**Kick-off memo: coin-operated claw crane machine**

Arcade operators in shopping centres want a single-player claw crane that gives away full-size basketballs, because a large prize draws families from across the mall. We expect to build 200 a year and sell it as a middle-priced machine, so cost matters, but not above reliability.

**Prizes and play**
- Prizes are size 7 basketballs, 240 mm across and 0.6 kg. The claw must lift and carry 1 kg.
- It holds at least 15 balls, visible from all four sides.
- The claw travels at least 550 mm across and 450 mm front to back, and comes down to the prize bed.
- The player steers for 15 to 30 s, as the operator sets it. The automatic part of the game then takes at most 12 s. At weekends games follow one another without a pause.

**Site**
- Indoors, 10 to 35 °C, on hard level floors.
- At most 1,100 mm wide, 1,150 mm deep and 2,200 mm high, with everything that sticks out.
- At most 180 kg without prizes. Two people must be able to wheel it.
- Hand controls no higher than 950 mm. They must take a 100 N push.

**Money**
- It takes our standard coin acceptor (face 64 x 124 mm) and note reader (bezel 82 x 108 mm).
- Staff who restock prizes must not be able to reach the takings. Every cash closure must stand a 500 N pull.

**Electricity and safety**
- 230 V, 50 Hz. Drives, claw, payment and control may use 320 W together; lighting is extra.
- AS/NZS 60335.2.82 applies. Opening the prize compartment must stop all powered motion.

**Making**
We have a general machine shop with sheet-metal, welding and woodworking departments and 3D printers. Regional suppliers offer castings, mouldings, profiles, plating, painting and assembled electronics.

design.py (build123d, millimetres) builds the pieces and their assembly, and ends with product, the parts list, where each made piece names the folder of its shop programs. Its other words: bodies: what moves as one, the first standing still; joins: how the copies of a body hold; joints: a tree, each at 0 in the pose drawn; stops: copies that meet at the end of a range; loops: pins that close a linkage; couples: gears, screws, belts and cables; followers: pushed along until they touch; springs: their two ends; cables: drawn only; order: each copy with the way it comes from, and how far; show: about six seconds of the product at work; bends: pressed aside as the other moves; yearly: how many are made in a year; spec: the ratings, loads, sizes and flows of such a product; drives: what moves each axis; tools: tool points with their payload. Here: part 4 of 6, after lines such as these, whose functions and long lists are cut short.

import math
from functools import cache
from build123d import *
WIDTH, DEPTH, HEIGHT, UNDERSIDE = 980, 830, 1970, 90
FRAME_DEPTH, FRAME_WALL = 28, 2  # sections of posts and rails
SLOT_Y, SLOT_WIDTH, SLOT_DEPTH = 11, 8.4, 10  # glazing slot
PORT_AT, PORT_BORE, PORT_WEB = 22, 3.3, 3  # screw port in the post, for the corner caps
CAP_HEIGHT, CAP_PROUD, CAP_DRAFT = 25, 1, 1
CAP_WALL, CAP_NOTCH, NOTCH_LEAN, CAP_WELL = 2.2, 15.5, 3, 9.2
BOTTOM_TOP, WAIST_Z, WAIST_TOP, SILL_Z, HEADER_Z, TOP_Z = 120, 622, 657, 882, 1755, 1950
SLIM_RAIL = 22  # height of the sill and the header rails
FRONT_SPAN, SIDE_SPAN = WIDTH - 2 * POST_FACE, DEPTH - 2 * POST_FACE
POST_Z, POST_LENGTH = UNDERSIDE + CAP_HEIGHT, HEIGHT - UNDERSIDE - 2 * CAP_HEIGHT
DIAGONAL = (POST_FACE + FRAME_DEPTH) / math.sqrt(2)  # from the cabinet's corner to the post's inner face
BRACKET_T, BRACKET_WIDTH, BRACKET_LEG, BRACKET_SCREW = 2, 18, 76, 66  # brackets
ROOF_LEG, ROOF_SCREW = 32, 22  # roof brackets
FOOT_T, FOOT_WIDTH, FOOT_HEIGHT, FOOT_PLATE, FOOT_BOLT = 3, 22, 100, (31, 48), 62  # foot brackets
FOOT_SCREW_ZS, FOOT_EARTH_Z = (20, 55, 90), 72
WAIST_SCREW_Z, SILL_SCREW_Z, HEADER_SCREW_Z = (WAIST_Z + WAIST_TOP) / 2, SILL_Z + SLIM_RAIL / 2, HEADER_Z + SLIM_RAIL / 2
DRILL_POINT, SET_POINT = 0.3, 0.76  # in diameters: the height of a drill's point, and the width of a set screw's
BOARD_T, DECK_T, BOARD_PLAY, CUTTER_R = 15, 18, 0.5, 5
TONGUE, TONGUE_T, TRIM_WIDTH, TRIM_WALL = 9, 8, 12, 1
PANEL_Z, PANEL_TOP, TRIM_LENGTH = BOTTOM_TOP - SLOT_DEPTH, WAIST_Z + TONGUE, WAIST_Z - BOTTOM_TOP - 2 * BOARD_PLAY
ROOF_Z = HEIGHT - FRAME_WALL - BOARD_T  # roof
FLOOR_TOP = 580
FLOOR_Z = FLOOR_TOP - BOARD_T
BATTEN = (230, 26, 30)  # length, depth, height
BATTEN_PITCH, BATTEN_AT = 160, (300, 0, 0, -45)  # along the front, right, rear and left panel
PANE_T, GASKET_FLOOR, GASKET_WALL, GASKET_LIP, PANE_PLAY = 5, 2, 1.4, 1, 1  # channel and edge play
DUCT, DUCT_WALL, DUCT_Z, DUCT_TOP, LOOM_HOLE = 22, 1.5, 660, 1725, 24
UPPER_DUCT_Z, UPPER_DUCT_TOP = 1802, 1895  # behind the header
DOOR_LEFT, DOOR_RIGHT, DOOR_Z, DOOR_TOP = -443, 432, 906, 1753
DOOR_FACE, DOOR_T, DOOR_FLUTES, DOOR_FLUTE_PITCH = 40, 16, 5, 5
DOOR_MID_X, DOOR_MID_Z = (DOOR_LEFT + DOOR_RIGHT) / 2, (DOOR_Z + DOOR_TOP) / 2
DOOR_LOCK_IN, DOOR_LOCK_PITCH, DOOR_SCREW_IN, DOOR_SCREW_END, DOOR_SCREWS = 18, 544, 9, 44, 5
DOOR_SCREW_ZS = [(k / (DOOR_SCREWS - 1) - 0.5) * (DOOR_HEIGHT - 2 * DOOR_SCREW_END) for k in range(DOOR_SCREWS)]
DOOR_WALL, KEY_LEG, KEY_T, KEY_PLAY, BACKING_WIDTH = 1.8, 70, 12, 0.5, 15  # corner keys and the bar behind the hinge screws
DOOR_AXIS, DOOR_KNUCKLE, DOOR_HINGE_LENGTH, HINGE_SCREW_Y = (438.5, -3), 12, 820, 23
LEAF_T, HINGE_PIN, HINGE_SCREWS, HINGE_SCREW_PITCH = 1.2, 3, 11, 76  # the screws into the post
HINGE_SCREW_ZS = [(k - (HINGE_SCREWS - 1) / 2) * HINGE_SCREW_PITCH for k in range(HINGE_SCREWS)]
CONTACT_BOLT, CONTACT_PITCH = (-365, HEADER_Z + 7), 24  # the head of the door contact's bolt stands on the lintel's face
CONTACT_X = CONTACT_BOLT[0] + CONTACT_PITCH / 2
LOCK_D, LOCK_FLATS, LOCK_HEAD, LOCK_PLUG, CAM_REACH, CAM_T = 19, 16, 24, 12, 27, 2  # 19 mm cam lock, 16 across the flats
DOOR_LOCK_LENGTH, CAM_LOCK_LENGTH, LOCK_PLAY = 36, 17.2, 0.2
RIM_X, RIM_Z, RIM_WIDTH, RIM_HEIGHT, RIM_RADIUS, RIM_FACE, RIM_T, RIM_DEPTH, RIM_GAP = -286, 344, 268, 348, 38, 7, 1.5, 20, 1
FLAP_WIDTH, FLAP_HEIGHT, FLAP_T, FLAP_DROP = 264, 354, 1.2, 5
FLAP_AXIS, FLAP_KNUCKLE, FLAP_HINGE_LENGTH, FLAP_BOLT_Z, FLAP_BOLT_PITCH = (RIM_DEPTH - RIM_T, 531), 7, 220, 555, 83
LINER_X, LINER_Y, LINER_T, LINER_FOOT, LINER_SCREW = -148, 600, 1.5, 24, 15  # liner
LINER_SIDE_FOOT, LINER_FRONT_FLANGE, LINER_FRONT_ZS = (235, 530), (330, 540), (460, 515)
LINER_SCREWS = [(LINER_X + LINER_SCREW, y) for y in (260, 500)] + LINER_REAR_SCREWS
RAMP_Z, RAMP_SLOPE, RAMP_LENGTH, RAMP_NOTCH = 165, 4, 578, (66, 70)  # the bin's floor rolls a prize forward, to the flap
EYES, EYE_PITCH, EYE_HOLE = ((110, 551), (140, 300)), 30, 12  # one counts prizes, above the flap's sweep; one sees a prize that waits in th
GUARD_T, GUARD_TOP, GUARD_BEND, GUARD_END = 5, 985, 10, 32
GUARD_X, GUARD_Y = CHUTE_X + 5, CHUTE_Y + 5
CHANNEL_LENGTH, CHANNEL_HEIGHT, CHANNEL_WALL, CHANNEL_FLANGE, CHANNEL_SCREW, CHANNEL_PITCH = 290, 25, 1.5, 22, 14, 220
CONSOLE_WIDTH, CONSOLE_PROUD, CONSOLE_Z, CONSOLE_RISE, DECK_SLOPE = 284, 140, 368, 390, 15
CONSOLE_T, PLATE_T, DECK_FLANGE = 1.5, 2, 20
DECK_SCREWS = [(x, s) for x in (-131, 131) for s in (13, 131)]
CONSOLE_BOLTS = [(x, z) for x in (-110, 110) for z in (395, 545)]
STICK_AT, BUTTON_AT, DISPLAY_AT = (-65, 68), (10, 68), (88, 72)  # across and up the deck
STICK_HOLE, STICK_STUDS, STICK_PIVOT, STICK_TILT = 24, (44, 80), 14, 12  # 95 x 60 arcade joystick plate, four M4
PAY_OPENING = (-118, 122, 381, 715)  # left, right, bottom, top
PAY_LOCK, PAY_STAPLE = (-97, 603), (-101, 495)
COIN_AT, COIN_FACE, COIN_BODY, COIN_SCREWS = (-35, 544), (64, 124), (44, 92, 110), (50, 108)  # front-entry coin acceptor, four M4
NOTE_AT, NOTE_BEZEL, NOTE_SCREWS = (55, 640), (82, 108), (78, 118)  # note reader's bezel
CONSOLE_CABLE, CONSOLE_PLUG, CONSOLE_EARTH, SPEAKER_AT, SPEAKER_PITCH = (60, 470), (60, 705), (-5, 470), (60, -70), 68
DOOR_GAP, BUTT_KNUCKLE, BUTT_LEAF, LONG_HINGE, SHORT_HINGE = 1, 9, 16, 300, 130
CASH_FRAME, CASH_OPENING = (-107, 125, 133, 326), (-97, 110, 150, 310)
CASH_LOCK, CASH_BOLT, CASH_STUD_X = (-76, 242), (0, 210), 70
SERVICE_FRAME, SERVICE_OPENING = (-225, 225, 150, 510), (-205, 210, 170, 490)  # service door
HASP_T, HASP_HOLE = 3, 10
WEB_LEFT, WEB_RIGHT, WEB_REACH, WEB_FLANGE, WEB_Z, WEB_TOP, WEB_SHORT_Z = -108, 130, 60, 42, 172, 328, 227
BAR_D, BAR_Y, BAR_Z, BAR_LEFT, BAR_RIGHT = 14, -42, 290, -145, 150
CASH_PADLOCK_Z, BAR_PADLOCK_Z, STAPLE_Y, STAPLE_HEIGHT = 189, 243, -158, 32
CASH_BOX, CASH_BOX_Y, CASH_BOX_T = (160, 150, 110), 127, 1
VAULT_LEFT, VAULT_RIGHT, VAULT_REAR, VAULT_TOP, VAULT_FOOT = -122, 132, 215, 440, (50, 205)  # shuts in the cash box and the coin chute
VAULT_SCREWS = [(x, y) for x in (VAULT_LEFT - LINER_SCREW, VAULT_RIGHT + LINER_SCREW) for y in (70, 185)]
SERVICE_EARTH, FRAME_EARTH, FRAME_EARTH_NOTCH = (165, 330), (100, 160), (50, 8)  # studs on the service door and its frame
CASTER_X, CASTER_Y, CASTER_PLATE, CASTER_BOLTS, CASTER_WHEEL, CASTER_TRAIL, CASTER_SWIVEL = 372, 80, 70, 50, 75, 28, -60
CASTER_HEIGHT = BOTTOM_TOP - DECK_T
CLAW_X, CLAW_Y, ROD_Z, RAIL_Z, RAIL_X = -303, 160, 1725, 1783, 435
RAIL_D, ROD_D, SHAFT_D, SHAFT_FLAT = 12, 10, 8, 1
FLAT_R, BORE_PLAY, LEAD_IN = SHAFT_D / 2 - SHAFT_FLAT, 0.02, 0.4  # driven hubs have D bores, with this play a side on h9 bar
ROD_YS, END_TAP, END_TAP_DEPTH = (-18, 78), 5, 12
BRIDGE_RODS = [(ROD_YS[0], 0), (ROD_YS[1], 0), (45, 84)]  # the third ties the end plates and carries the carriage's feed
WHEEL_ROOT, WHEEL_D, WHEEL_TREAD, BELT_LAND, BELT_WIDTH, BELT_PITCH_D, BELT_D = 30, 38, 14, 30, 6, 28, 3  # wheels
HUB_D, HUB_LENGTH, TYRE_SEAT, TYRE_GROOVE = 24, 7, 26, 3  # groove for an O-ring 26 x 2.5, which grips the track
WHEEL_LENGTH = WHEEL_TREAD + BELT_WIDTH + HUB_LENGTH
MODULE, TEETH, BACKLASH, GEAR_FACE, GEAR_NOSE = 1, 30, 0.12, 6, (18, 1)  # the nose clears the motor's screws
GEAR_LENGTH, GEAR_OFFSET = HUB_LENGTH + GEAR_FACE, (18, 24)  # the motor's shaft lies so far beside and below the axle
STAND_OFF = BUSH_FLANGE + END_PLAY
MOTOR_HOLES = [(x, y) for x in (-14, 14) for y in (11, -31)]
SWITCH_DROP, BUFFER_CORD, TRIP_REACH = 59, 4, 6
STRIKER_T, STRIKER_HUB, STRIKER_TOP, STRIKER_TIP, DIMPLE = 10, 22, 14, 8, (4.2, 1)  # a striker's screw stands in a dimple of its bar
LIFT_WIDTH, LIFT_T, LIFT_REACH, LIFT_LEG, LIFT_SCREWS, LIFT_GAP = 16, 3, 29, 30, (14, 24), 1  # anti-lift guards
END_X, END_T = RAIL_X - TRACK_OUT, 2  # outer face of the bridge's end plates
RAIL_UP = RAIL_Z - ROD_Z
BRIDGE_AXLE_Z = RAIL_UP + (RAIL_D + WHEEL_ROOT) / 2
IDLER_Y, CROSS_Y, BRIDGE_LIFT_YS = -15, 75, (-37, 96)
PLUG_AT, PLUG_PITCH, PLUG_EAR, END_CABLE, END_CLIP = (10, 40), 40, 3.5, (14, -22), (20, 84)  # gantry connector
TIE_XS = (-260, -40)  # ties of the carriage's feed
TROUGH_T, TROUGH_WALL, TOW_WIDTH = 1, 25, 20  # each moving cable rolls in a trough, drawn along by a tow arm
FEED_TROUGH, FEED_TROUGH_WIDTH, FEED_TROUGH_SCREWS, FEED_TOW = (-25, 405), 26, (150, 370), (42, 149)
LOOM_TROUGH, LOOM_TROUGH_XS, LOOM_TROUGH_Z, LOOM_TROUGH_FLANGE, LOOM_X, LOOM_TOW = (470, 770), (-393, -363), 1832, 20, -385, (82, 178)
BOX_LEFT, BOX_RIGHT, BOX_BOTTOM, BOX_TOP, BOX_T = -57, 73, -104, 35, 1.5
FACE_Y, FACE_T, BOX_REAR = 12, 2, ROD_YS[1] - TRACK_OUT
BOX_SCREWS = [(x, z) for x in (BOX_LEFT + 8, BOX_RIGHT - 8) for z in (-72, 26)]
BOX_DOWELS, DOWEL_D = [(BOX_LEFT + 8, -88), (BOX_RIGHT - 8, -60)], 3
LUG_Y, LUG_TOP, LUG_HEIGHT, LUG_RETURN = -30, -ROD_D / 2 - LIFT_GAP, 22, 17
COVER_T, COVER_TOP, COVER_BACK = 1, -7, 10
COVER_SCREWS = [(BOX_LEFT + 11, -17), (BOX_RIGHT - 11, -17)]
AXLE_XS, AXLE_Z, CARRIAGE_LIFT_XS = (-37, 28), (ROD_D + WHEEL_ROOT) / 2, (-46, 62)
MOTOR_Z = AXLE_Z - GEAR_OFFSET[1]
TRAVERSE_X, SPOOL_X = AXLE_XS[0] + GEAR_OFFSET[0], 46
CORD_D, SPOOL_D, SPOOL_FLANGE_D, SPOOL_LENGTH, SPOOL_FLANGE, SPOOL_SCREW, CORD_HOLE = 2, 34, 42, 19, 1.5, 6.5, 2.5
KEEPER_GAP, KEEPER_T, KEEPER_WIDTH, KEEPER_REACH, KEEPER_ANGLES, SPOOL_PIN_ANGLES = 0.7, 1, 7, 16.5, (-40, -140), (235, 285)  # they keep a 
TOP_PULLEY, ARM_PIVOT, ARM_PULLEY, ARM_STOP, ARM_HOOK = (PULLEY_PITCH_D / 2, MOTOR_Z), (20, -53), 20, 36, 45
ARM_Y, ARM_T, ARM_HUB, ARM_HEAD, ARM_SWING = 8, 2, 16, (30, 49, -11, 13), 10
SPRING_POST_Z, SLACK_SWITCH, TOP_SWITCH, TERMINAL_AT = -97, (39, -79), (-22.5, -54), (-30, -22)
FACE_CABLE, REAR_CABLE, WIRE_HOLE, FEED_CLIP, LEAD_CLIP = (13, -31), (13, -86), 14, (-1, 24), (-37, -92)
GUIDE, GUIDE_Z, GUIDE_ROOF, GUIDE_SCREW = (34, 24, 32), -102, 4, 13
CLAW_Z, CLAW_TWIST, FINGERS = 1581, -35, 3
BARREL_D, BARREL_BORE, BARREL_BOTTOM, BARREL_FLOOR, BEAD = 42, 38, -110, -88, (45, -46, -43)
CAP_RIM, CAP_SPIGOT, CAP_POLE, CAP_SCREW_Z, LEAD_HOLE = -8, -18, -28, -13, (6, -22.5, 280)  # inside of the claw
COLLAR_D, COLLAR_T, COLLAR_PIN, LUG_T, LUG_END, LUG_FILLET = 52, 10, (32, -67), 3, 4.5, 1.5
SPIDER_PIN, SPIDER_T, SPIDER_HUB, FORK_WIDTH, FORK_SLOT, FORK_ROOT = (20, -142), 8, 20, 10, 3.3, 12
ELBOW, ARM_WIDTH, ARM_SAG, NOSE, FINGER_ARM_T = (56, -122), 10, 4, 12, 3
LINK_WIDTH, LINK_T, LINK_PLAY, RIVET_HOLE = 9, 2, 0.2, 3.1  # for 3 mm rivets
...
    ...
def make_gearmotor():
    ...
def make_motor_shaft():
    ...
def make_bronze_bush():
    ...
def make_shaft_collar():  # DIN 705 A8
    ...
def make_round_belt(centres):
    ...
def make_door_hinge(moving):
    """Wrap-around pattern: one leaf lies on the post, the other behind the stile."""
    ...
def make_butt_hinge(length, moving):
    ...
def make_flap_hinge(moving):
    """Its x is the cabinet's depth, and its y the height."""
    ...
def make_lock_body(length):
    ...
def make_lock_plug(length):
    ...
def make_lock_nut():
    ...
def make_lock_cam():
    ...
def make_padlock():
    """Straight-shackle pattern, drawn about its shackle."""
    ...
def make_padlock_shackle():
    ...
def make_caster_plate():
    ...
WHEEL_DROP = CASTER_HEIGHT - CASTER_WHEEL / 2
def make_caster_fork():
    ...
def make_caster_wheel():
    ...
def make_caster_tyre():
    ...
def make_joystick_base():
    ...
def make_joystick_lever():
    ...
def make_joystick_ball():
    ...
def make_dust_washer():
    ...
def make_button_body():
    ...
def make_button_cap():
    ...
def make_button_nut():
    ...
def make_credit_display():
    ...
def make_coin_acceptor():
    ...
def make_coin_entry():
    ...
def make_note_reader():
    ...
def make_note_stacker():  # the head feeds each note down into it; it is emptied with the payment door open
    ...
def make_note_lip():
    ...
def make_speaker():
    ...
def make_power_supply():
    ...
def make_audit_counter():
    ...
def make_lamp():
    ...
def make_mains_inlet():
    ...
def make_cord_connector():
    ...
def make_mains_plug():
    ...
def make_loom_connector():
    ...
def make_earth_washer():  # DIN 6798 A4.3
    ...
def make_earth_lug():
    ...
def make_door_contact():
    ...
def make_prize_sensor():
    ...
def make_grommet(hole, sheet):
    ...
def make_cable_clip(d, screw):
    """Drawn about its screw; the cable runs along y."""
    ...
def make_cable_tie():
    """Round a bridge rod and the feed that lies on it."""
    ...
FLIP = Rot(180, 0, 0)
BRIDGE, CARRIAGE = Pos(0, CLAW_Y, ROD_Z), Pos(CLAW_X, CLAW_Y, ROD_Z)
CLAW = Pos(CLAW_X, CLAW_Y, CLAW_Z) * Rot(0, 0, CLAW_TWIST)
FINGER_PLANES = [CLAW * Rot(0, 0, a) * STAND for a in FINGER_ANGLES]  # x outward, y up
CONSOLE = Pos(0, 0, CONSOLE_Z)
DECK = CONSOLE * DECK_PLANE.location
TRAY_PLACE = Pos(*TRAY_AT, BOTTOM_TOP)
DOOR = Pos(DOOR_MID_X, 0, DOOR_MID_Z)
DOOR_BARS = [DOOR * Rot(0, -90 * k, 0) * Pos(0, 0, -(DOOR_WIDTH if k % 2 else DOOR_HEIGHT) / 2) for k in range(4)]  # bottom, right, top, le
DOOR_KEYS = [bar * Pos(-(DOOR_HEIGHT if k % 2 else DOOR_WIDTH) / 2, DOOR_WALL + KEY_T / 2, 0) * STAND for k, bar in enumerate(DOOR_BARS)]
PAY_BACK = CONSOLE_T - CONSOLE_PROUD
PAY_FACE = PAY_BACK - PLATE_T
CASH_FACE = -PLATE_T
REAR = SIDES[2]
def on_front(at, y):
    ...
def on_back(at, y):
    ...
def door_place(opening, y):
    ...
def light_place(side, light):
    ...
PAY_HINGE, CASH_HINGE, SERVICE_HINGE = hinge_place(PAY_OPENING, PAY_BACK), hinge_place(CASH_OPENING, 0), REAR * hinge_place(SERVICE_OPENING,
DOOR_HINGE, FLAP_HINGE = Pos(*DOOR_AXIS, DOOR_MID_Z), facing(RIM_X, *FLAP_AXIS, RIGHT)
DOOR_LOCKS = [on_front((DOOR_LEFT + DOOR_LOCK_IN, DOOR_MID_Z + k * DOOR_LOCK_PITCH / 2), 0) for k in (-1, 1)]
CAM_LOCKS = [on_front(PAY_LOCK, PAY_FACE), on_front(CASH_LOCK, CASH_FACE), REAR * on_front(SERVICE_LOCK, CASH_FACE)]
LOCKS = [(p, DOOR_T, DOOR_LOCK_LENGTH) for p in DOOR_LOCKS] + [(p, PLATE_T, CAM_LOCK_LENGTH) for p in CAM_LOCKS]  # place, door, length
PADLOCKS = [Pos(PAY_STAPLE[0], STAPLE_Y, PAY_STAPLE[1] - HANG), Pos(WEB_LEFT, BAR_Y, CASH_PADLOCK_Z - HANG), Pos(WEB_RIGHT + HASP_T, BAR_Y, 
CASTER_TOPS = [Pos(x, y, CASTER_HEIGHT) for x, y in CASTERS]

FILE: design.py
CASTER_FORKS = [p * Rot(0, 0, CASTER_SWIVEL) for p in CASTER_TOPS]
CASTER_HUBS = [p * facing(CASTER_TRAIL, 0, -WHEEL_DROP, FRONT) for p in CASTER_FORKS]
CASTER_SPOTS = [top * Pos(*p) for top in CASTER_TOPS for p in grid((CASTER_BOLTS, CASTER_BOLTS))]
DIAGONALS = [corner * Rot(0, 0, 45) for corner in CORNERS]  # x points from a corner into the cabinet
FEET, ROOF_BRACKETS = [p * Pos(DIAGONAL, 0, BOTTOM_TOP) for p in DIAGONALS], [p * Pos(DIAGONAL, 0, ROOF_Z) * FLIP for p in DIAGONALS]
OVERTURN = Rot(0, 0, 90) * FLIP  # turns a corner piece over about the cabinet's diagonal
CAPS = [c * p for p in (Pos(0, 0, UNDERSIDE), Pos(0, 0, HEIGHT) * OVERTURN) for c in CORNERS]
SILL_BRACKETS = [CORNERS[0] * Pos(0, 0, SILL_SCREW_Z), CORNERS[1] * Pos(0, 0, SILL_SCREW_Z) * OVERTURN]
INLET, MAINS_PLUG = REAR * on_front(INLET_AT, 0) * Rot(0, 0, 180), Pos(12 - INLET_AT[0], DEPTH + 130, 0)  # the cord hangs down
CONTACT = facing(CONTACT_X, FRAME_DEPTH, CONTACT_BOLT[1], BACK, LEFT)
STICK = DECK * Pos(*STICK_AT, -STICK_PIVOT)
BUTTON = DECK * Pos(*BUTTON_AT, PLATE_T)

# Places on shafts have z along the shaft and x toward the set screw.
TREAD_IN = RAIL_X - WHEEL_TREAD / 2
BRIDGE_WHEELS = [BRIDGE * facing(k * TREAD_IN, y, BRIDGE_AXLE_Z, (k, 0, 0), UP) for y in (CROSS_Y, IDLER_Y) for k in (-1, 1)]
CARRIAGE_WHEELS = [CARRIAGE * facing(x, y - k * WHEEL_TREAD / 2, AXLE_Z, (0, k, 0), UP) for x in AXLE_XS for k, y in zip((-1, 1), ROD_YS)]
MOTORS = [BRIDGE * facing(END_T - END_X, BRIDGE_MOTOR_Y, BRIDGE_MOTOR_Z, LEFT, FRONT), CARRIAGE * facing(TRAVERSE_X, BOX_REAR - BOX_T, MOTOR_Z, BACK, LEFT),
          CARRIAGE * facing(SPOOL_X, FACE_Y + FACE_T, MOTOR_Z, FRONT)]
MOTOR_PLATES = [END_T, BOX_T, FACE_T]
MESH_TURN = 90 + (2 * math.degrees(math.atan2(*GEAR_OFFSET)) + 180 / TEETH) % (360 / TEETH)  # puts a gap opposite the other gear's tooth
ROTORS = [MOTORS[0] * Rot(0, 0, MESH_TURN), MOTORS[1] * Rot(0, 0, 180 - MESH_TURN), MOTORS[2] * Rot(0, 0, -90)]
GEARS = [BRIDGE * facing(-END_X - STAND_OFF, CROSS_Y, BRIDGE_AXLE_Z, LEFT, UP), ROTORS[0] * Pos(0, 0, END_T + STAND_OFF),
         CARRIAGE * facing(AXLE_XS[0], BOX_REAR + STAND_OFF, AXLE_Z, BACK, UP), ROTORS[1] * Pos(0, 0, BOX_T + STAND_OFF)]
SPOOL = ROTORS[2] * Pos(0, 0, FACE_Y + FACE_T - SPOOL_LENGTH / 2)
BUSHES = [BRIDGE * facing(k * END_X, CROSS_Y, BRIDGE_AXLE_Z, (k, 0, 0), UP) for k in (-1, 1)] + [
    CARRIAGE * facing(x, y, AXLE_Z, way, UP) for x in AXLE_XS for y, way in ((FACE_Y, FRONT), (BOX_REAR, BACK))]
COLLARS = [BUSHES[k] * Pos(0, 0, STAND_OFF) for k in (1, 2, 4, 5)]
BELT_AT = WHEEL_TREAD / 2 + BELT_WIDTH / 2
STUBS = [BRIDGE * facing(k * END_X, IDLER_Y, BRIDGE_AXLE_Z, (k, 0, 0), UP) for k in (-1, 1)]
ARM = CARRIAGE * on_front(ARM_PIVOT, ARM_Y)
KEEPERS = [CARRIAGE * on_front(TOP_PULLEY, FACE_Y) * Rot(0, 0, 180), ARM * Pos(ARM_PULLEY, 0, ARM_T)]
PIN_PLACES = [("stub", STUBS[0]), ("stub", STUBS[1]), ("top", CARRIAGE * on_front(TOP_PULLEY, FACE_Y - KEEPER_T)), ("pivot", CARRIAGE * on_front(ARM_PIVOT, FACE_Y)), ("arm", KEEPERS[1] * Pos(0, 0, KEEPER_T))]
PULLEYS = [place * Pos(0, 0, PINS[kind][0]) for kind, place in PIN_PLACES[2::2]]
LIFT_GUARDS = [BRIDGE * Pos(k * END_X, y, BRIDGE_LIFT_Z) * Rot(0, 0, 90 - 90 * k) for k in (-1, 1) for y in BRIDGE_LIFT_YS] + [
    CARRIAGE * Pos(x, BOX_REAR, CARRIAGE_LIFT_Z) * Rot(0, 0, 90) for x in CARRIAGE_LIFT_XS]
RAIL_STRIKERS = [BRIDGE * facing(-RAIL_X, y + k * STRIKER_OUT, RAIL_UP, BACK, LEFT) for k, y in zip((-1, 1), RAIL_BUFFER_YS)]
ROD_STRIKERS = [CARRIAGE * facing(x + k * STRIKER_OUT, ROD_YS[1], 0, RIGHT) for k, x in zip((-1, 1), ROD_BUFFER_XS)]
TRIPS = [p * Pos(*STRIKER_REACH) * turn * Pos(0, 0, STRIKER_T / 2) for pair in (RAIL_STRIKERS, ROD_STRIKERS) for p, turn in zip(pair, (Pos(), FLIP))]
SWITCHES = [BRIDGE * p for p in BRIDGE_SWITCHES] + [CARRIAGE * p for p in (*CARRIAGE_SWITCHES, SLACK_PLACE, TOP_PLACE)]
CONNECTORS = [BRIDGE * facing(END_T - END_X, *PLUG_AT, RIGHT, UP), on_front(CONSOLE_PLUG, -CONSOLE_T)]
TOWS = [BRIDGE * Pos(-END_X, 0, 0) * Pos(*LOOM_TOW_NUT), CARRIAGE * Pos(*FEED_TOW_NUT) * ACROSS, Pos(*LOOM_TROUGH_NUT, LOOM_TROUGH_Z + TROUGH_T) * Rot(0, 0, 180)]
GANTRY_CLIPS = [BRIDGE * facing(END_T - END_X, *END_CLIP, RIGHT, FRONT)] + [CARRIAGE * on_front(p, FACE_Y) * Rot(0, 0, 180) for p in (FEED_CLIP, LEAD_CLIP)] + TOWS
FEED_TROUGH_PLACE = BRIDGE * Pos(0, BRIDGE_RODS[2][0], BRIDGE_RODS[2][1] + ROD_D / 2)
POST_SEATS = [p * facing(FOOT_T, 0, z, RIGHT) for p in FEET for z in FOOT_SCREW_ZS] + [p * facing(BRACKET_T, 0, ROOF_SCREW, RIGHT) for p in ROOF_BRACKETS]
FRAME_SEATS = [on_back(p, BOARD_T + WASHERS[4][2]) for p in CASH_STUDS] + [REAR * on_back(p, BOARD_T + WASHERS[4][2]) for p in SERVICE_STUDS]
# Each earth point is a clinch stud of its own, with a serrated washer, metal on metal: the piece, the place, the sheet, and the ways of its lugs.
EARTH_POINTS = [("Electronics tray-1", TRAY_PLACE * Pos(*EARTH_AT), TRAY_T, (25, 115, 180, 215, -10)), ("Electronics tray-1", TRAY_PLACE * Pos(*MAINS_EARTH_AT), TRAY_T, (0,)),
                *[(f"Foot bracket-{k}", FEET[k - 1] * facing(0, 0, FOOT_EARTH_Z, RIGHT), FOOT_T, (0,)) for k in (3, 4)],
                ("Service frame-1", REAR * on_back(FRAME_EARTH, CASH_FACE), PLATE_T, (-115, -65)), ("Service door-1", REAR * on_back(SERVICE_EARTH, CASH_FACE), PLATE_T, (90,)),
                ("Console back-1", on_front(CONSOLE_EARTH, 0), CONSOLE_T, (0,))]
EARTH_LUGS = [[stud * Pos(0, 0, t + EARTH_WASHER_T + k * LUG_SHEET) * Rot(0, 0, a) for k, a in enumerate(ways)] for _, stud, t, ways in EARTH_POINTS]
SENSORS = [facing(LINER_X + LINER_T, y, z, RIGHT) for y, z in EYES]
LINK_OUT = LUG_T / 2 + LINK_PLAY
LINK_ANGLE = math.degrees(math.atan2(ELBOW[1] - COLLAR_PIN[1], ELBOW[0] - COLLAR_PIN[0]))

# The prizes lie on the floor at (x, y), or settle against three neighbours or walls.
GLASS_IN = SLOT_Y + PANE_T / 2
WALLS = {"Side glass-1": facing(WIDTH / 2 - GLASS_IN, 0, 0, LEFT), "Side glass-2": facing(GLASS_IN - WIDTH / 2, 0, 0, RIGHT), "Rear glass-1": facing(0, DEPTH - GLASS_IN, 0, FRONT),
         "Chute guard-1": facing(GUARD_X + GUARD_T / 2, 0, 0, RIGHT), "Cable duct-2": DIAGONALS[3] * facing(DIAGONAL + DUCT, 0, 0, RIGHT)}
HEAP = {"Red ball-1": (347, 142), "Red ball-2": (295, 419), "Red ball-3": (344, 689), "Blue ball-1": (-9, 141), "Blue ball-2": (-31, 388), "Blue ball-3": (94, 598),
        "Black ball-1": (-349, 463), "Black ball-2": (-140, 676),
        "Red ball-4": ("Red ball-1", "Red ball-2", "Blue ball-1"), "Red ball-5": ("Black ball-2", "Side glass-2", "Cable duct-2"), "Blue ball-4": ("Blue ball-2", "Black ball-1", "Black ball-2"),
        "Blue ball-5": ("Red ball-3", "Blue ball-3", "Rear glass-1"), "Red ball-6": ("Red ball-1", "Red ball-4", "Side glass-1"), "Red ball-7": ("Red ball-2", "Red ball-4", "Blue ball-5"),
        "Black ball-3": ("Blue ball-1", "Red ball-4", "Chute guard-1"), "Green ball-1": ("Red ball-5", "Blue ball-4", "Rear glass-1"), "Black ball-4": ("Blue ball-4", "Red ball-7", "Black ball-3")}

@cache
def ball_centre(name):
    if len(HEAP[name]) == 2:
        return Vector(*HEAP[name], FLOOR_TOP + BALL_D / 2)
    centre = ball_centre(HEAP[name][0]) + Vector(UP) * BALL_D
    for other in HEAP[name] * 300:
        if other in WALLS:
            wall = Plane(WALLS[other])
            centre += wall.z_dir * (BALL_D / 2 - (centre - wall.origin).dot(wall.z_dir))
        else:
            centre = ball_centre(other) + (centre - ball_centre(other)).normalized() * BALL_D
    return centre


def ball_places(colour):
    return [Pos(ball_centre(name)) * Rot(20, 90 + ball_centre(name).X / 7, 0) for name in sorted(HEAP) if name.startswith(colour)]


def set_screw(place, z, shaft_r, length):
    return place * radial(shaft_r + length, z, 0)


BRACKETS = [c * Pos(0, 0, z) for z in (WAIST_SCREW_Z, HEADER_SCREW_Z) for c in CORNERS]
# Set screws, and all screws of gantry and claw, have a thread-locking patch.
FASTENERS = {  # name: the catalogue part, and the place of each copy
    "Caster bolt": ("ISO4017 M8x35", [p * Pos(0, 0, DECK_T + WASHERS[8][2]) for p in CASTER_SPOTS]),
    "Caster washer": ("ISO7089 M8", [p * Pos(0, 0, DECK_T) for p in CASTER_SPOTS]),
    "Caster nut": ("ISO10511 M8", [p * Pos(0, 0, -3) * FLIP for p in CASTER_SPOTS]),
    "Flange screw": ("TAPPING 4.2x16", [Pos(0, 0, z) * p for z in (BOTTOM_TOP, HEIGHT) for p in FLANGE_SPOTS]),
    "Foot bolt": ("ISO7380 M5x30", [p * Pos(0, 0, BOTTOM_TOP + FOOT_T) for p in FOOT_SPOTS]),
    "Foot washer": ("ISO7089 M5", [p * Pos(0, 0, CASTER_HEIGHT) * FLIP for p in FOOT_SPOTS]),
    "Foot nut": ("ISO10511 M5", [p * Pos(0, 0, CASTER_HEIGHT - WASHERS[5][2]) * FLIP for p in FOOT_SPOTS]),
    "Roof bracket screw": ("TAPPING 4.2x22", [p * Pos(0, 0, ROOF_Z + BOARD_T) for p in ROOF_SPOTS]),
    "Post screw": ("TAPPING 4.2x9.5", POST_SEATS),
    "Corner screw": ("TAPPING 4.2x16", [p * Pos(PORT_AT, PORT_AT, CAP_HEIGHT - CAP_WALL) * FLIP for p in CAPS]),
    "Bracket screw": ("TAPPING 4.2x9.5", [p * s for p in BRACKETS for s in corner_screws(0)] + [p * s for p in SILL_BRACKETS for s in corner_screws(0)[::2]]),
    "Batten screw": ("TAPPING 4.2x38", [b * facing(k * BATTEN_PITCH / 2, BATTEN[1], FLOOR_Z - BATTEN[2] / 2, BACK) for b in BATTENS for k in (-1, 1)]),
    "Floor screw": ("TAPPING 4.2x38", [b * Pos(0, BATTEN[1] / 2, FLOOR_TOP) for b in BATTENS]),
    "Channel screw": ("TAPPING 4.2x16", [p * Pos(0, 0, FLOOR_TOP + CHANNEL_WALL) for p in CHANNEL_SPOTS[2:]]),
    "Liner screw": ("TAPPING 4.2x16", [Pos(*p, BOTTOM_TOP + LINER_T) for p in LINER_SCREWS]),
    "Liner top screw": ("TAPPING 4.2x22", [p * Pos(0, 0, FLOOR_TOP + CHANNEL_WALL * (k < 2)) for k, p in enumerate(LINER_TOP_SPOTS)]),
    "Liner front screw": ("TAPPING 4.2x13", [on_back((LINER_X + LINER_SCREW, z), BOARD_T + LINER_T) for z in LINER_FRONT_ZS]),
    "Vault screw": ("TAPPING 4.2x16", [Pos(*p, BOTTOM_TOP + LINER_T) for p in VAULT_SCREWS]),
    "Tray screw": ("TAPPING 4.2x16", [TRAY_PLACE * Pos(*p, TRAY_T) for p in grid(TRAY_SCREWS)]),
    "Roof screw": ("TAPPING 4.2x13", [p * Pos(0, 0, ROOF_Z - t) * FLIP for spots, t in ((LAMP_SPOTS + CLIP_SPOTS + MAINS_CLIP_SPOTS, CLIP_T), (TROUGH_SPOTS, TROUGH_T)) for p in spots]),
    "Inlet screw": ("TAPPING 4.2x13", [REAR * on_front(p, -2.5) for p in INLET_SPOTS]),
    "Tray stud": ("STUD M4x10", [TRAY_PLACE * Pos(*p) for p in TRAY_STUDS]),
    "Tray nut": ("ISO4032 M4", [TRAY_PLACE * Pos(*p, TRAY_T + 1.2) for p in TRAY_STUDS]),
    "Earth stud": ("STUD M4x12", [stud for _, stud, _, _ in EARTH_POINTS]),
    "Earth nut": ("ISO10511 M4", [lugs[-1] * Pos(0, 0, LUG_SHEET) for lugs in EARTH_LUGS]),
    "Board standoff": ("STANDOFF M3x10", [TRAY_PLACE * Pos(*p) for p in PCB_SPOTS]),
    "Board screw": ("ISO7045 M3x6", [TRAY_PLACE * Pos(*p, PCB_UP + PCB_T) for p in PCB_SPOTS]),
    "Sensor screw": ("ISO7380 M3x8", [p * Pos(k * EYE_PITCH / 2, 0, -LINER_T) * FLIP for p in SENSORS for k in (-1, 1)]),
    "Flap bolt": ("ISO7380 M4x22", [on_front(p, 0) for p in FLAP_BOLTS]),
    "Flap nut": ("ISO10511 M4", [on_back(p, BOARD_T + LEAF_T) for p in FLAP_BOLTS]),
    "Frame stud": ("STUD M4x25", [on_back(p, CASH_FACE) for p in CASH_STUDS] + [REAR * on_back(p, CASH_FACE) for p in SERVICE_STUDS]),
    "Frame washer": ("ISO7089 M4", [on_back(p, BOARD_T) for p in CASH_STUDS] + [REAR * on_back(p, BOARD_T) for p in SERVICE_STUDS]),
    "Frame nut": ("ISO10511 M4", FRAME_SEATS),
    "Cash door bolt": ("ISO7380 M4x8", [on_front(CASH_BOLT, CASH_FACE)]),
    "Cash door nut": ("ISO4032 M4", [on_back(CASH_BOLT, 0)]),
    "Bracket bolt": ("ISO7380 M6x30", [on_front(p, -HASP_T) for p in WEB_BOLTS]),
    "Panel washer": ("ISO7089 M6", [on_back(p, BOARD_T) for p in WEB_BOLTS + CONSOLE_BOLTS]),
    "Bracket nut": ("ISO10511 M6", [on_back(p, BOARD_T + WASHERS[6][2]) for p in WEB_BOLTS]),
    "Console bolt": ("ISO7380 M6x25", [on_back(p, BOARD_T + WASHERS[6][2]) for p in CONSOLE_BOLTS]),
    "Console nut": ("CLINCH M6", [on_front(p, -CONSOLE_T) for p in CONSOLE_BOLTS]),
    "Deck screw": ("ONEWAY M3x6", [DECK * Pos(*p, PLATE_T) for p in DECK_SCREWS]),
    "Shell nut": ("CLINCH M3", [DECK * Pos(*p, -CONSOLE_T) * FLIP for p in DECK_SCREWS]),
    "Deck stud": ("STUD M4x10", [DECK * Pos(*p, PLATE_T) * FLIP for p in grid(STICK_STUDS, STICK_AT) + DISPLAY_SPOTS]),
    "Deck nut": ("ISO10511 M4", [DECK * Pos(*p, -1.6) * FLIP for p in grid(STICK_STUDS, STICK_AT) + DISPLAY_SPOTS]),
    "Speaker screw": ("ISO7380 M4x10", [CONSOLE * Pos(SPEAKER_AT[0] + k * SPEAKER_PITCH / 2, SPEAKER_AT[1]) * FLIP for k in (-1, 1)]),
    "Speaker nut": ("ISO10511 M4", [CONSOLE * Pos(SPEAKER_AT[0] + k * SPEAKER_PITCH / 2, SPEAKER_AT[1], CONSOLE_T + 3) for k in (-1, 1)]),
    "Acceptor screw": ("ONEWAY M4x10", [on_front(p, PAY_FACE - 3) for p in grid(COIN_SCREWS, COIN_AT)]),
    "Acceptor nut": ("ISO4032 M4", [on_back(p, PAY_BACK) for p in grid(COIN_SCREWS, COIN_AT)]),
    "Reader screw": ("ONEWAY M3x6", [on_front(p, PAY_FACE) for p in grid(NOTE_SCREWS, NOTE_AT)]),
    "Cam screw": ("ISO7380 M4x6", [p * Pos(0, 0, -length - CAM_T) * FLIP for p, _, length in LOCKS]),
    "Hinge screw": ("TAPPING 4.2x9.5", [facing(FRONT_SPAN / 2 - LEAF_T, HINGE_SCREW_Y, DOOR_MID_Z + z, LEFT) for z in HINGE_SCREW_ZS]),
    "Stile screw": ("ISO7380 M3x20", [on_front((DOOR_RIGHT - DOOR_SCREW_IN, DOOR_MID_Z + z), 0) for z in DOOR_SCREW_ZS]),
    "Leaf nut": ("CLINCH M3", [on_back((DOOR_RIGHT - DOOR_SCREW_IN, DOOR_MID_Z + z), DOOR_T + LEAF_T) for z in DOOR_SCREW_ZS]),
    "Contact screw": ("TAPPING 4.2x13", [CONTACT * Pos(-CONTACT_PITCH / 2, 0, 6)]),
    "Contact bolt": ("ISO7380 M4x40", [on_front(CONTACT_BOLT, 0)]),
    "Contact nut": ("ISO10511 M4", [CONTACT * Pos(CONTACT_PITCH / 2, 0, 6)]),
    "Door magnet": ("MAGNET 12x4", [on_back((CONTACT_X, DOOR_TOP - 16), DOOR_T)]),
    "Rail screw": ("ISO7380 M5x12", [facing(k * RAIL_X, y, RAIL_Z, way) for k in (-1, 1) for y, way in ((FRAME_DEPTH, FRONT), (DEPTH - FRAME_DEPTH, BACK))]),
    "Rod screw": ("ISO7380 M5x12", [BRIDGE * facing(k * END_X, *at, (k, 0, 0)) for k in (-1, 1) for at in BRIDGE_RODS]),
    "Motor screw": ("ISO7380 M4x8", [m * Pos(*p, t) for m, t in zip(MOTORS, MOTOR_PLATES) for p in MOTOR_HOLES]),
    "Wheel set screw": ("ISO4026 M4x8", [set_screw(p, WHEEL_LENGTH - HUB_LENGTH / 2, FLAT_R, 8) for p in BRIDGE_WHEELS[:2] + CARRIAGE_WHEELS]),
    "Wheel tyre": ("ORING 26x2.5", [p * Pos(0, 0, WHEEL_TREAD / 2) for p in BRIDGE_WHEELS + CARRIAGE_WHEELS]),
    "Gear set screw": ("ISO4026 M3x8", [set_screw(p, GEAR_SCREW, FLAT_R, 8) for p in GEARS]),
    "Collar set screw": ("ISO4026 M4x4", [set_screw(p, 4, r, 4) for p, r in zip(COLLARS, (SHAFT_D / 2, SHAFT_D / 2, SHAFT_D / 2, FLAT_R))]),
    "Spool set screw": ("ISO4026 M4x12", [set_screw(SPOOL, SPOOL_SCREW, FLAT_R, 12)]),
    "Striker set screw": ("ISO4026 M4x10", [set_screw(p * Rot(0, 0, 90), 0, d / 2 - DIMPLE[1] - DRILL_POINT * (DIMPLE[0] - 4 * SET_POINT), 10) for places, d in ((RAIL_STRIKERS, RAIL_D), (ROD_STRIKERS, ROD_D)) for p in places]),
    "Trip screw": ("ISO7045 M3x12", [p * Pos(0, 0, TRIP_REACH - HEADS["ISO7045"][3][1]) for p in TRIPS]),
    "Trip nut": ("ISO4032 M3", TRIPS),
    "Stub screw": ("ISO7380 M4x10", [p * Pos(0, 0, -END_T) * FLIP for p in STUBS]),
    "Pin screw": ("ISO7380 M4x8", [p * Pos(0, 0, -t) * FLIP for (_, p), t in zip(PIN_PLACES[2:], (FACE_T + KEEPER_T, FACE_T, ARM_T + KEEPER_T))]),
    "Pin clip": ("DIN6799 6", [p * Pos(0, 0, clip_seat(kind)) * Rot(0, 0, 180 if kind == "stub" else -90) for kind, p in PIN_PLACES]),
    "Stop clip": ("DIN6799 8", [Pos(CLAW_X, CLAW_Y, CLAW_Z + STOP_CLIP_Z) * Rot(0, 0, 90)]),
    "Guard screw": ("ISO7380 M3x8", [p * facing(LIFT_T, 0, -z, RIGHT) for p in LIFT_GUARDS for z in LIFT_SCREWS]),
    "End nut": ("CLINCH M3", [BRIDGE * facing(x, *p, way) for x, way, spots in ((END_T - END_X, RIGHT, END_GUARD_NUTS + END_SWITCH_NUTS), (-END_X, LEFT, END_CABLE_NUTS)) for p in spots]),
    "Idle nut": ("CLINCH M3", [BRIDGE * facing(END_X - END_T, *p, LEFT) for p in END_GUARD_NUTS]),
    "Face nut": ("CLINCH M3", [CARRIAGE * on_back(p, y + FACE_T) for y, spots in ((LUG_Y, COVER_SCREWS), (FACE_Y, FACE_NUTS)) for p in spots]),
    "Box nut": ("CLINCH M3", [CARRIAGE * on_back(p, FACE_Y + FACE_T + BOX_T) for p in BOX_SCREWS] + [CARRIAGE * on_front(p, BOX_REAR - BOX_T) for p in REAR_NUTS]),
    "Clip screw": ("ISO7045 M3x6", [p * Pos(0, 0, CLIP_T) for p in GANTRY_CLIPS]),
    "Tow nut": ("CLINCH M3", [p * Pos(0, 0, -t) * FLIP for p, t in zip(TOWS, (END_T, FACE_T, TROUGH_T))]),
    "Trough screw": ("ISO7380 M3x8", [FEED_TROUGH_PLACE * Pos(x, 0, TROUGH_T) for x in FEED_TROUGH_SCREWS]),
    "Hook screw": ("ISO7045 M3x5", [CARRIAGE * on_front(SPRING_POST_AT, FACE_Y + FACE_T - 10)]),
    "Switch screw": ("ISO7380 M3x14", [s for p, out in zip(SWITCHES, (LEFT, LEFT, BACK, BACK, FRONT, FRONT)) for s in switch_screws(p, out)]),
    "Face standoff": ("STANDOFF M3x8", [CARRIAGE * on_front(p, FACE_Y + FACE_T) for p in switch_spots(TOP_PLACE)]),
    "Arm post": ("STANDOFF M3x10", [CARRIAGE * on_front(p, FACE_Y + FACE_T) for p in (ARM_STOP_AT, SPRING_POST_AT)]),
    "Spool pin": ("STANDOFF M3x25", [CARRIAGE * on_front(p, FACE_Y + FACE_T) for p in SPOOL_PINS]),
    "Box dowel": ("ISO2338 3x6", [CARRIAGE * on_back(p, FACE_Y) for p in BOX_DOWELS]),
    "Guide screw": ("ISO7045 M3x30", [CARRIAGE * on_front(p, FACE_Y - GUIDE[1]) for p in GUIDE_SPOTS]),
    "Terminal screw": ("ISO7045 M3x14", [CARRIAGE * on_front(TERMINAL_AT, FACE_Y - 10)]),
    "Box screw": ("ISO7380 M3x6", [CARRIAGE * on_front(p, FACE_Y) for p in BOX_SCREWS]),
    "Cover screw": ("ISO7045 M3x5", [CARRIAGE * on_front(p, LUG_Y - COVER_T) for p in COVER_SCREWS]),
    "Connector screw": ("ISO7380 M3x8", [CONNECTORS[0] * Pos(k * PLUG_PITCH / 2, 0, PLUG_EAR) for k in (-1, 1)]),
    "Connector stud": ("STUD M3x8", [CONNECTORS[1] * Pos(k * PLUG_PITCH / 2, 0, -CONSOLE_T) for k in (-1, 1)]),
    "Connector nut": ("ISO4032 M3", [CONNECTORS[1] * Pos(k * PLUG_PITCH / 2, 0, PLUG_EAR) for k in (-1, 1)]),
    "Rail buffer": ("ORING 11x4", [BRIDGE * facing(-RAIL_X, y, RAIL_UP, BACK) for y in RAIL_BUFFER_YS]),
    "Rod buffer": ("ORING 9x4", [CARRIAGE * facing(x, ROD_YS[1], 0, RIGHT) for x in ROD_BUFFER_XS]),
    "Cap screw": ("ISO7380 M3x6", [CLAW * radial(BARREL_D / 2, CAP_SCREW_Z, a) for a in SCREW_ANGLES]),
    "Claw set screw": ("ISO4026 M4x5", [CLAW * radial(BARREL_D / 2 + 5, COLLAR_PIN[1], a) for a in SCREW_ANGLES]),
    "Spider screw": ("ISO7380 M5x16", [CLAW * Pos(0, 0, PLUNGER_END - SPIDER_T) * FLIP]),
    "Link rivet": ("RIVET 3x5.4", [p * Pos(*at, LINK_OUT + LINK_T + LINK_PLAY) for at in (COLLAR_PIN, ELBOW) for p in FINGER_PLANES]),
    "Fork rivet": ("RIVET 3x10", [p * Pos(*SPIDER_PIN, FORK_WIDTH / 2) for p in FINGER_PLANES]),
}


def fasteners(name):
    part, places = FASTENERS[name]
    return [place * make_standard(part) for place in places]


if __name__ == "__main__":
    assembly = Compound(children=[
        Pos(0, DEPTH / 2, CASTER_HEIGHT) * make_base_deck(),  # Base deck-1
        *[p * make_caster_plate() for p in CASTER_TOPS],  # Caster plate
        *[p * make_caster_fork() for p in CASTER_FORKS],  # Caster fork
        *[p * make_caster_wheel() for p in CASTER_HUBS],  # Caster wheel
        *[p * make_caster_tyre() for p in CASTER_HUBS],  # Caster tyre
        CORNERS[0] * Pos(0, 0, POST_Z) * make_lock_post(),  # Lock post-1
        CORNERS[1] * Pos(0, 0, POST_Z) * make_hinge_post(),  # Hinge post-1
        *[c * Pos(0, 0, POST_Z) * make_rear_post() for c in CORNERS[2:]],  # Rear post
        *[p * make_corner_cap() for p in CAPS],  # Corner cap
        *[p * make_foot_bracket() for p in FEET],  # Foot bracket
        *[p * make_roof_bracket() for p in ROOF_BRACKETS],  # Roof bracket
        *[s * Pos(0, 0, UNDERSIDE) * make_long_bottom_rail() for s in SIDES[::2]],  # Long bottom rail
        *[s * Pos(0, 0, UNDERSIDE) * make_short_bottom_rail() for s in SIDES[1::2]],  # Short bottom rail
        *[s * Pos(0, 0, WAIST_Z) * make_long_waist_rail() for s in SIDES[::2]],  # Long waist rail
        *[s * Pos(0, 0, WAIST_Z) * make_short_waist_rail() for s in SIDES[1::2]],  # Short waist rail
        Pos(0, 0, SILL_Z) * make_door_sill(),  # Door sill-1
        Pos(0, 0, HEADER_Z + SLIM_RAIL) * Rot(0, 180, 0) * make_door_lintel(),  # Door lintel-1
        REAR * Pos(0, 0, HEADER_Z) * make_long_header_rail(),  # Long header rail-1
        *[s * Pos(0, 0, HEADER_Z) * make_short_header_rail() for s in SIDES[1::2]],  # Short header rail
        *[s * Pos(0, 0, TOP_Z) * make_long_top_rail() for s in SIDES[::2]],  # Long top rail
        *[s * Pos(0, 0, TOP_Z) * make_short_top_rail() for s in SIDES[1::2]],  # Short top rail
        *[p * make_waist_bracket() for p in BRACKETS[:4]],  # Waist bracket
        *[p * make_gantry_bracket() for p in BRACKETS[4:]],  # Gantry bracket
        *[p * make_sill_bracket() for p in SILL_BRACKETS],  # Sill bracket
        *[p * Pos(DIAGONAL + DUCT / 2, 0, DUCT_Z) * make_cable_duct() for p in DIAGONALS[2:]],  # Cable duct
        *[p * Pos(DIAGONAL + DUCT / 2, 0, UPPER_DUCT_Z) * make_upper_duct() for p in DIAGONALS[2:]],  # Upper duct
        on_front((0, PANEL_Z), BOARD_T) * make_front_panel(),  # Front panel-1
        REAR * on_front((0, PANEL_Z), BOARD_T) * make_rear_panel(),  # Rear panel-1
        *[s * on_front((0, PANEL_Z), BOARD_T) * make_side_panel() for s in SIDES[1::2]],  # Side panel
        *[s * Pos(k * (span - TRIM_WIDTH) / 2, (BOARD_T - TONGUE_T) / 2, BOTTOM_TOP + BOARD_PLAY) * make_panel_trim() for s, span in zip(SIDES, SPANS) for k in (-1, 1)],  # Panel trim
        *[p * Pos(0, 0, FLOOR_Z) * make_floor_batten() for p in BATTENS],  # Floor batten
        Pos(0, DEPTH / 2, FLOOR_Z) * make_prize_floor(),  # Prize floor-1
        Pos(0, DEPTH / 2, ROOF_Z) * make_roof(),  # Roof-1
        *[light_place(k, "side") * make_pane("side") for k in (1, 3)],  # Side glass
        *[light_place(k, "side") * make_gasket("side") for k in (1, 3)],  # Side gasket
        light_place(2, "rear") * make_pane("rear"),  # Rear glass-1
        light_place(2, "rear") * make_gasket("rear"),  # Rear gasket-1
        light_place(0, "strip") * make_pane("strip"),  # Strip glass-1
        light_place(0, "strip") * make_gasket("strip"),  # Strip gasket-1

        *[light_place(k, "long header") * make_long_header_pane() for k in (0, 2)],  # Long header pane
        *[light_place(k, "long header") * make_gasket("long header") for k in (0, 2)],  # Long header gasket
        *[light_place(k, "short header") * make_short_header_pane() for k in (1, 3)],  # Short header pane
        *[light_place(k, "short header") * make_gasket("short header") for k in (1, 3)],  # Short header gasket
        *[p * make_door_rail() for p in DOOR_BARS[::2]],  # Door rail
        DOOR_BARS[1] * make_hinge_stile(),  # Hinge stile-1
        DOOR_BARS[1] * Pos(0, DOOR_WALL, DOOR_WALL) * make_hinge_backing(),  # Hinge backing-1
        DOOR_BARS[3] * make_lock_stile(),  # Lock stile-1
        *[p * make_corner_key() for p in DOOR_KEYS],  # Corner key
        DOOR * on_front((0, 0), DOOR_T / 2) * make_pane("door"),  # Door glass-1
        DOOR * on_front((0, 0), DOOR_T / 2) * make_gasket("door"),  # Door gasket-1
        DOOR_HINGE * make_door_hinge(False),  # Door hinge-1
        DOOR_HINGE * make_door_hinge(True),  # Door hinge leaf-1
        *[p * make_lock_body(DOOR_LOCK_LENGTH) for p in DOOR_LOCKS],  # Door lock
        *[p * make_lock_plug(DOOR_LOCK_LENGTH) for p in DOOR_LOCKS],  # Door lock plug
        *[p * make_lock_body(CAM_LOCK_LENGTH) for p in CAM_LOCKS],  # Cam lock
        *[p * make_lock_plug(CAM_LOCK_LENGTH) for p in CAM_LOCKS],  # Cam lock plug
        *[p * Pos(0, 0, -door) * FLIP * Rot(0, 0, 30) * make_lock_nut() for p, door, _ in LOCKS],  # Lock nut
        *[p * Pos(0, 0, -length) * make_lock_cam() for p, _, length in LOCKS],  # Lock cam
        CONTACT * make_door_contact(),  # Door contact-1
        on_front((RIM_X, RIM_Z), -RIM_T) * make_flap_rim(),  # Flap rim-1
        on_front((RIM_X, FLAP_AXIS[1] - FLAP_DROP), FLAP_AXIS[0]) * make_prize_flap(),  # Prize flap-1
        FLAP_HINGE * make_flap_hinge(False),  # Flap hinge-1
        FLAP_HINGE * make_flap_hinge(True),  # Flap hinge leaf-1
        Pos(LINER_X, LINER_Y, BOTTOM_TOP) * make_chute_liner(),  # Chute liner-1
        Pos(LINER_X, BOARD_T + 2 * BOARD_PLAY, RAMP_Z) * Rot(RAMP_SLOPE, 0, 0) * make_chute_ramp(),  # Chute ramp-1
        *[p * make_prize_sensor() for p in SENSORS],  # Prize sensor
        Pos(GUARD_X, GUARD_Y, FLOOR_TOP + CHANNEL_WALL) * make_chute_guard(),  # Chute guard-1
        *[p * Pos(0, 0, FLOOR_TOP) * make_guard_channel() for p in CHANNELS],  # Guard channel
        CONSOLE * make_console_shell(),  # Console shell-1
        CONSOLE * make_console_back(),  # Console back-1
        DECK * make_control_deck(),  # Control deck-1
        door_place(PAY_OPENING, PAY_BACK) * make_payment_door(),  # Payment door-1
        *[p * make_butt_hinge(LONG_HINGE, False) for p in (PAY_HINGE, SERVICE_HINGE)],  # Long hinge
        *[p * make_butt_hinge(LONG_HINGE, True) for p in (PAY_HINGE, SERVICE_HINGE)],  # Long hinge leaf
        Pos(PAY_OPENING[0], PAY_BACK, PAY_LOCK[1]) * make_lock_keep(),  # Lock keep-1
        Pos(PAY_STAPLE[0] + HASP_T / 2, STAPLE_BACK, PAY_STAPLE[1]) * make_payment_staple(),  # Payment staple-1
        Pos(CONSOLE_T - CONSOLE_WIDTH / 2, STAPLE_BACK, PAY_STAPLE[1]) * make_staple_backing(),  # Staple backing-1
        CHUTE_PLACE * make_coin_chute(),  # Coin chute-1
        on_front(COIN_AT, PAY_FACE) * make_coin_acceptor(),  # Coin acceptor-1
        on_front(COIN_AT, PAY_FACE) * make_coin_entry(),  # Coin entry-1
        on_front(NOTE_AT, PAY_FACE) * make_note_reader(),  # Note reader-1
        on_front(NOTE_AT, PAY_FACE) * make_note_stacker(),  # Note stacker-1
        on_front(NOTE_AT, PAY_FACE) * make_note_lip(),  # Note lip-1
        DECK * Pos(*STICK_AT) * make_joystick_base(),  # Joystick-1
        STICK * make_joystick_lever(),  # Joystick lever-1
        DECK * Pos(*STICK_AT, 26) * make_joystick_ball(),  # Joystick ball-1
        DECK * Pos(*STICK_AT, PLATE_T) * make_dust_washer(),  # Dust washer-1
        BUTTON * make_button_body(),  # Drop button-1
        BUTTON * make_button_cap(),  # Drop button cap-1
        DECK * Pos(*BUTTON_AT) * make_button_nut(),  # Button nut-1
        DECK * Pos(*DISPLAY_AT) * make_credit_display(),  # Credit display-1
        CONSOLE * Pos(*SPEAKER_AT, CONSOLE_T) * make_speaker(),  # Speaker-1
        on_front(CONSOLE_CABLE, 0) * make_grommet(LOOM_HOLE, CONSOLE_T),  # Console grommet-1
        door_place(CASH_OPENING, 0) * make_cash_frame(),  # Cash frame-1
        door_place(CASH_OPENING, 0) * make_cash_door(),  # Cash door-1
        CASH_HINGE * make_butt_hinge(SHORT_HINGE, False),  # Short hinge-1
        CASH_HINGE * make_butt_hinge(SHORT_HINGE, True),  # Short hinge leaf-1
        Pos(WEB_LEFT + 0.5, CASH_FACE, CASH_PADLOCK_Z) * make_cash_hasp(),  # Cash hasp-1
        Pos(WEB_LEFT, 0, BAR_Z) * make_left_bar_bracket(),  # Left bar bracket-1
        Pos(WEB_RIGHT, 0, BAR_Z) * make_right_bar_bracket(),  # Right bar bracket-1
        facing(BAR_LEFT, BAR_Y, BAR_Z, RIGHT) * make_locking_bar(),  # Locking bar-1
        facing(WEB_RIGHT + HASP_T, BAR_Y, BAR_Z, RIGHT) * make_bar_lug(),  # Bar lug-1
        *[p * make_padlock() for p in PADLOCKS],  # Padlock
        *[p * make_padlock_shackle() for p in PADLOCKS],  # Padlock shackle
        Pos(0, CASH_BOX_Y, BOTTOM_TOP - FRAME_WALL) * make_cash_box(),  # Cash box-1
        Pos(0, 0, BOTTOM_TOP) * make_vault_wall(),  # Vault wall-1
        Pos(0, 0, VAULT_TOP) * make_vault_lid(),  # Vault lid-1
        REAR * door_place(SERVICE_OPENING, 0) * make_service_frame(),  # Service frame-1
        REAR * door_place(SERVICE_OPENING, 0) * make_service_door(),  # Service door-1
        TRAY_PLACE * make_electronics_tray(),  # Electronics tray-1
        TRAY_PLACE * Pos(*PCB_AT, PCB_UP) * make_control_board(),  # Control board-1
        TRAY_PLACE * Pos(*SUPPLY_AT, TRAY_T) * Rot(0, 0, 90) * make_power_supply(),  # Power supply-1
        *[TRAY_PLACE * Pos(*p, TRAY_T) * make_audit_counter() for p in COUNTER_ATS],  # Audit counter
        *[stud * Pos(0, 0, t) * make_earth_washer() for _, stud, t, _ in EARTH_POINTS],  # Earth washer
        *[p * make_earth_lug() for lugs in EARTH_LUGS for p in lugs],  # Earth lug
        *[Pos(0, y, ROOF_Z) * FLIP * make_lamp() for y in LAMP_YS],  # Lamp
        *[p * Pos(0, 0, ROOF_Z) * FLIP * make_cable_clip(LOOM_D, 4.2) for p in CLIP_SPOTS],  # Cable clip
        *[p * Pos(0, 0, ROOF_Z) * FLIP * make_cable_clip(MAINS_D, 4.2) for p in MAINS_CLIP_SPOTS],  # Mains clip
        Pos(0, 0, LOOM_TROUGH_Z) * make_loom_trough(),  # Loom trough-1
        INLET * make_mains_inlet(),  # Mains inlet-1
        INLET * make_cord_connector(),  # Cord connector-1
        MAINS_PLUG * make_mains_plug(),  # Mains plug-1
        *[facing(k * RAIL_X, DEPTH / 2, RAIL_Z, BACK) * make_gantry_rail() for k in (-1, 1)],  # Gantry rail
        *[p * make_rail_striker() for p in RAIL_STRIKERS],  # Rail striker
        BRIDGE * Pos(-END_X, 0, 0) * make_motor_end_plate(),  # Motor end plate-1
        BRIDGE * Pos(END_X, 0, 0) * make_idle_end_plate(),  # Idle end plate-1
        *[BRIDGE * facing(0, *at, RIGHT) * make_bridge_rod() for at in BRIDGE_RODS[:2]],  # Bridge rod
        BRIDGE * facing(0, *BRIDGE_RODS[2], RIGHT) * make_tie_rod(),  # Tie rod-1
        FEED_TROUGH_PLACE * make_feed_trough(),  # Feed trough-1
        BRIDGE * Pos(0, CROSS_Y, BRIDGE_AXLE_Z) * Rot(0, 0, 180) * make_cross_shaft(),  # Cross shaft-1
        BRIDGE_WHEELS[0] * make_bridge_wheel(),  # Bridge wheel-1
        BRIDGE_WHEELS[1] * make_plain_wheel(),  # Plain wheel-1
        BRIDGE_WHEELS[2] * make_bridge_idler(),  # Bridge idler-1
        BRIDGE_WHEELS[3] * make_plain_idler(),  # Plain idler-1
        *[p * make_stub_axle() for p in STUBS],  # Stub axle
        *[BRIDGE * facing(k * (RAIL_X + BELT_AT), (CROSS_Y + IDLER_Y) / 2, BRIDGE_AXLE_Z, RIGHT) * make_round_belt(CROSS_Y - IDLER_Y) for k in (-1, 1)],  # Bridge belt
        *[p * make_rod_striker() for p in ROD_STRIKERS],  # Rod striker
        *[p * make_loom_connector() for p in CONNECTORS],  # Loom connector
        *[GANTRY_CLIPS[k] * make_cable_clip(LOOM_D, 3) for k in (0, 3, 5)],  # Loom clip
        *[GANTRY_CLIPS[k] * make_cable_clip(FEED_D, 3) for k in (1, 4)],  # Feed clip
        GANTRY_CLIPS[2] * make_cable_clip(LEAD_D, 3),  # Lead clip-1
        *[BRIDGE * facing(x, *BRIDGE_RODS[2], RIGHT) * make_cable_tie() for x in TIE_XS],  # Cable tie
        *[p * make_gearmotor() for p in MOTORS],  # Gearmotor
        *[p * make_motor_shaft() for p in ROTORS],  # Motor shaft
        *[p * make_drive_gear() for p in GEARS],  # Drive gear
        *[p * make_bronze_bush() for p in BUSHES],  # Bronze bush
        *[p * make_shaft_collar() for p in COLLARS],  # Shaft collar
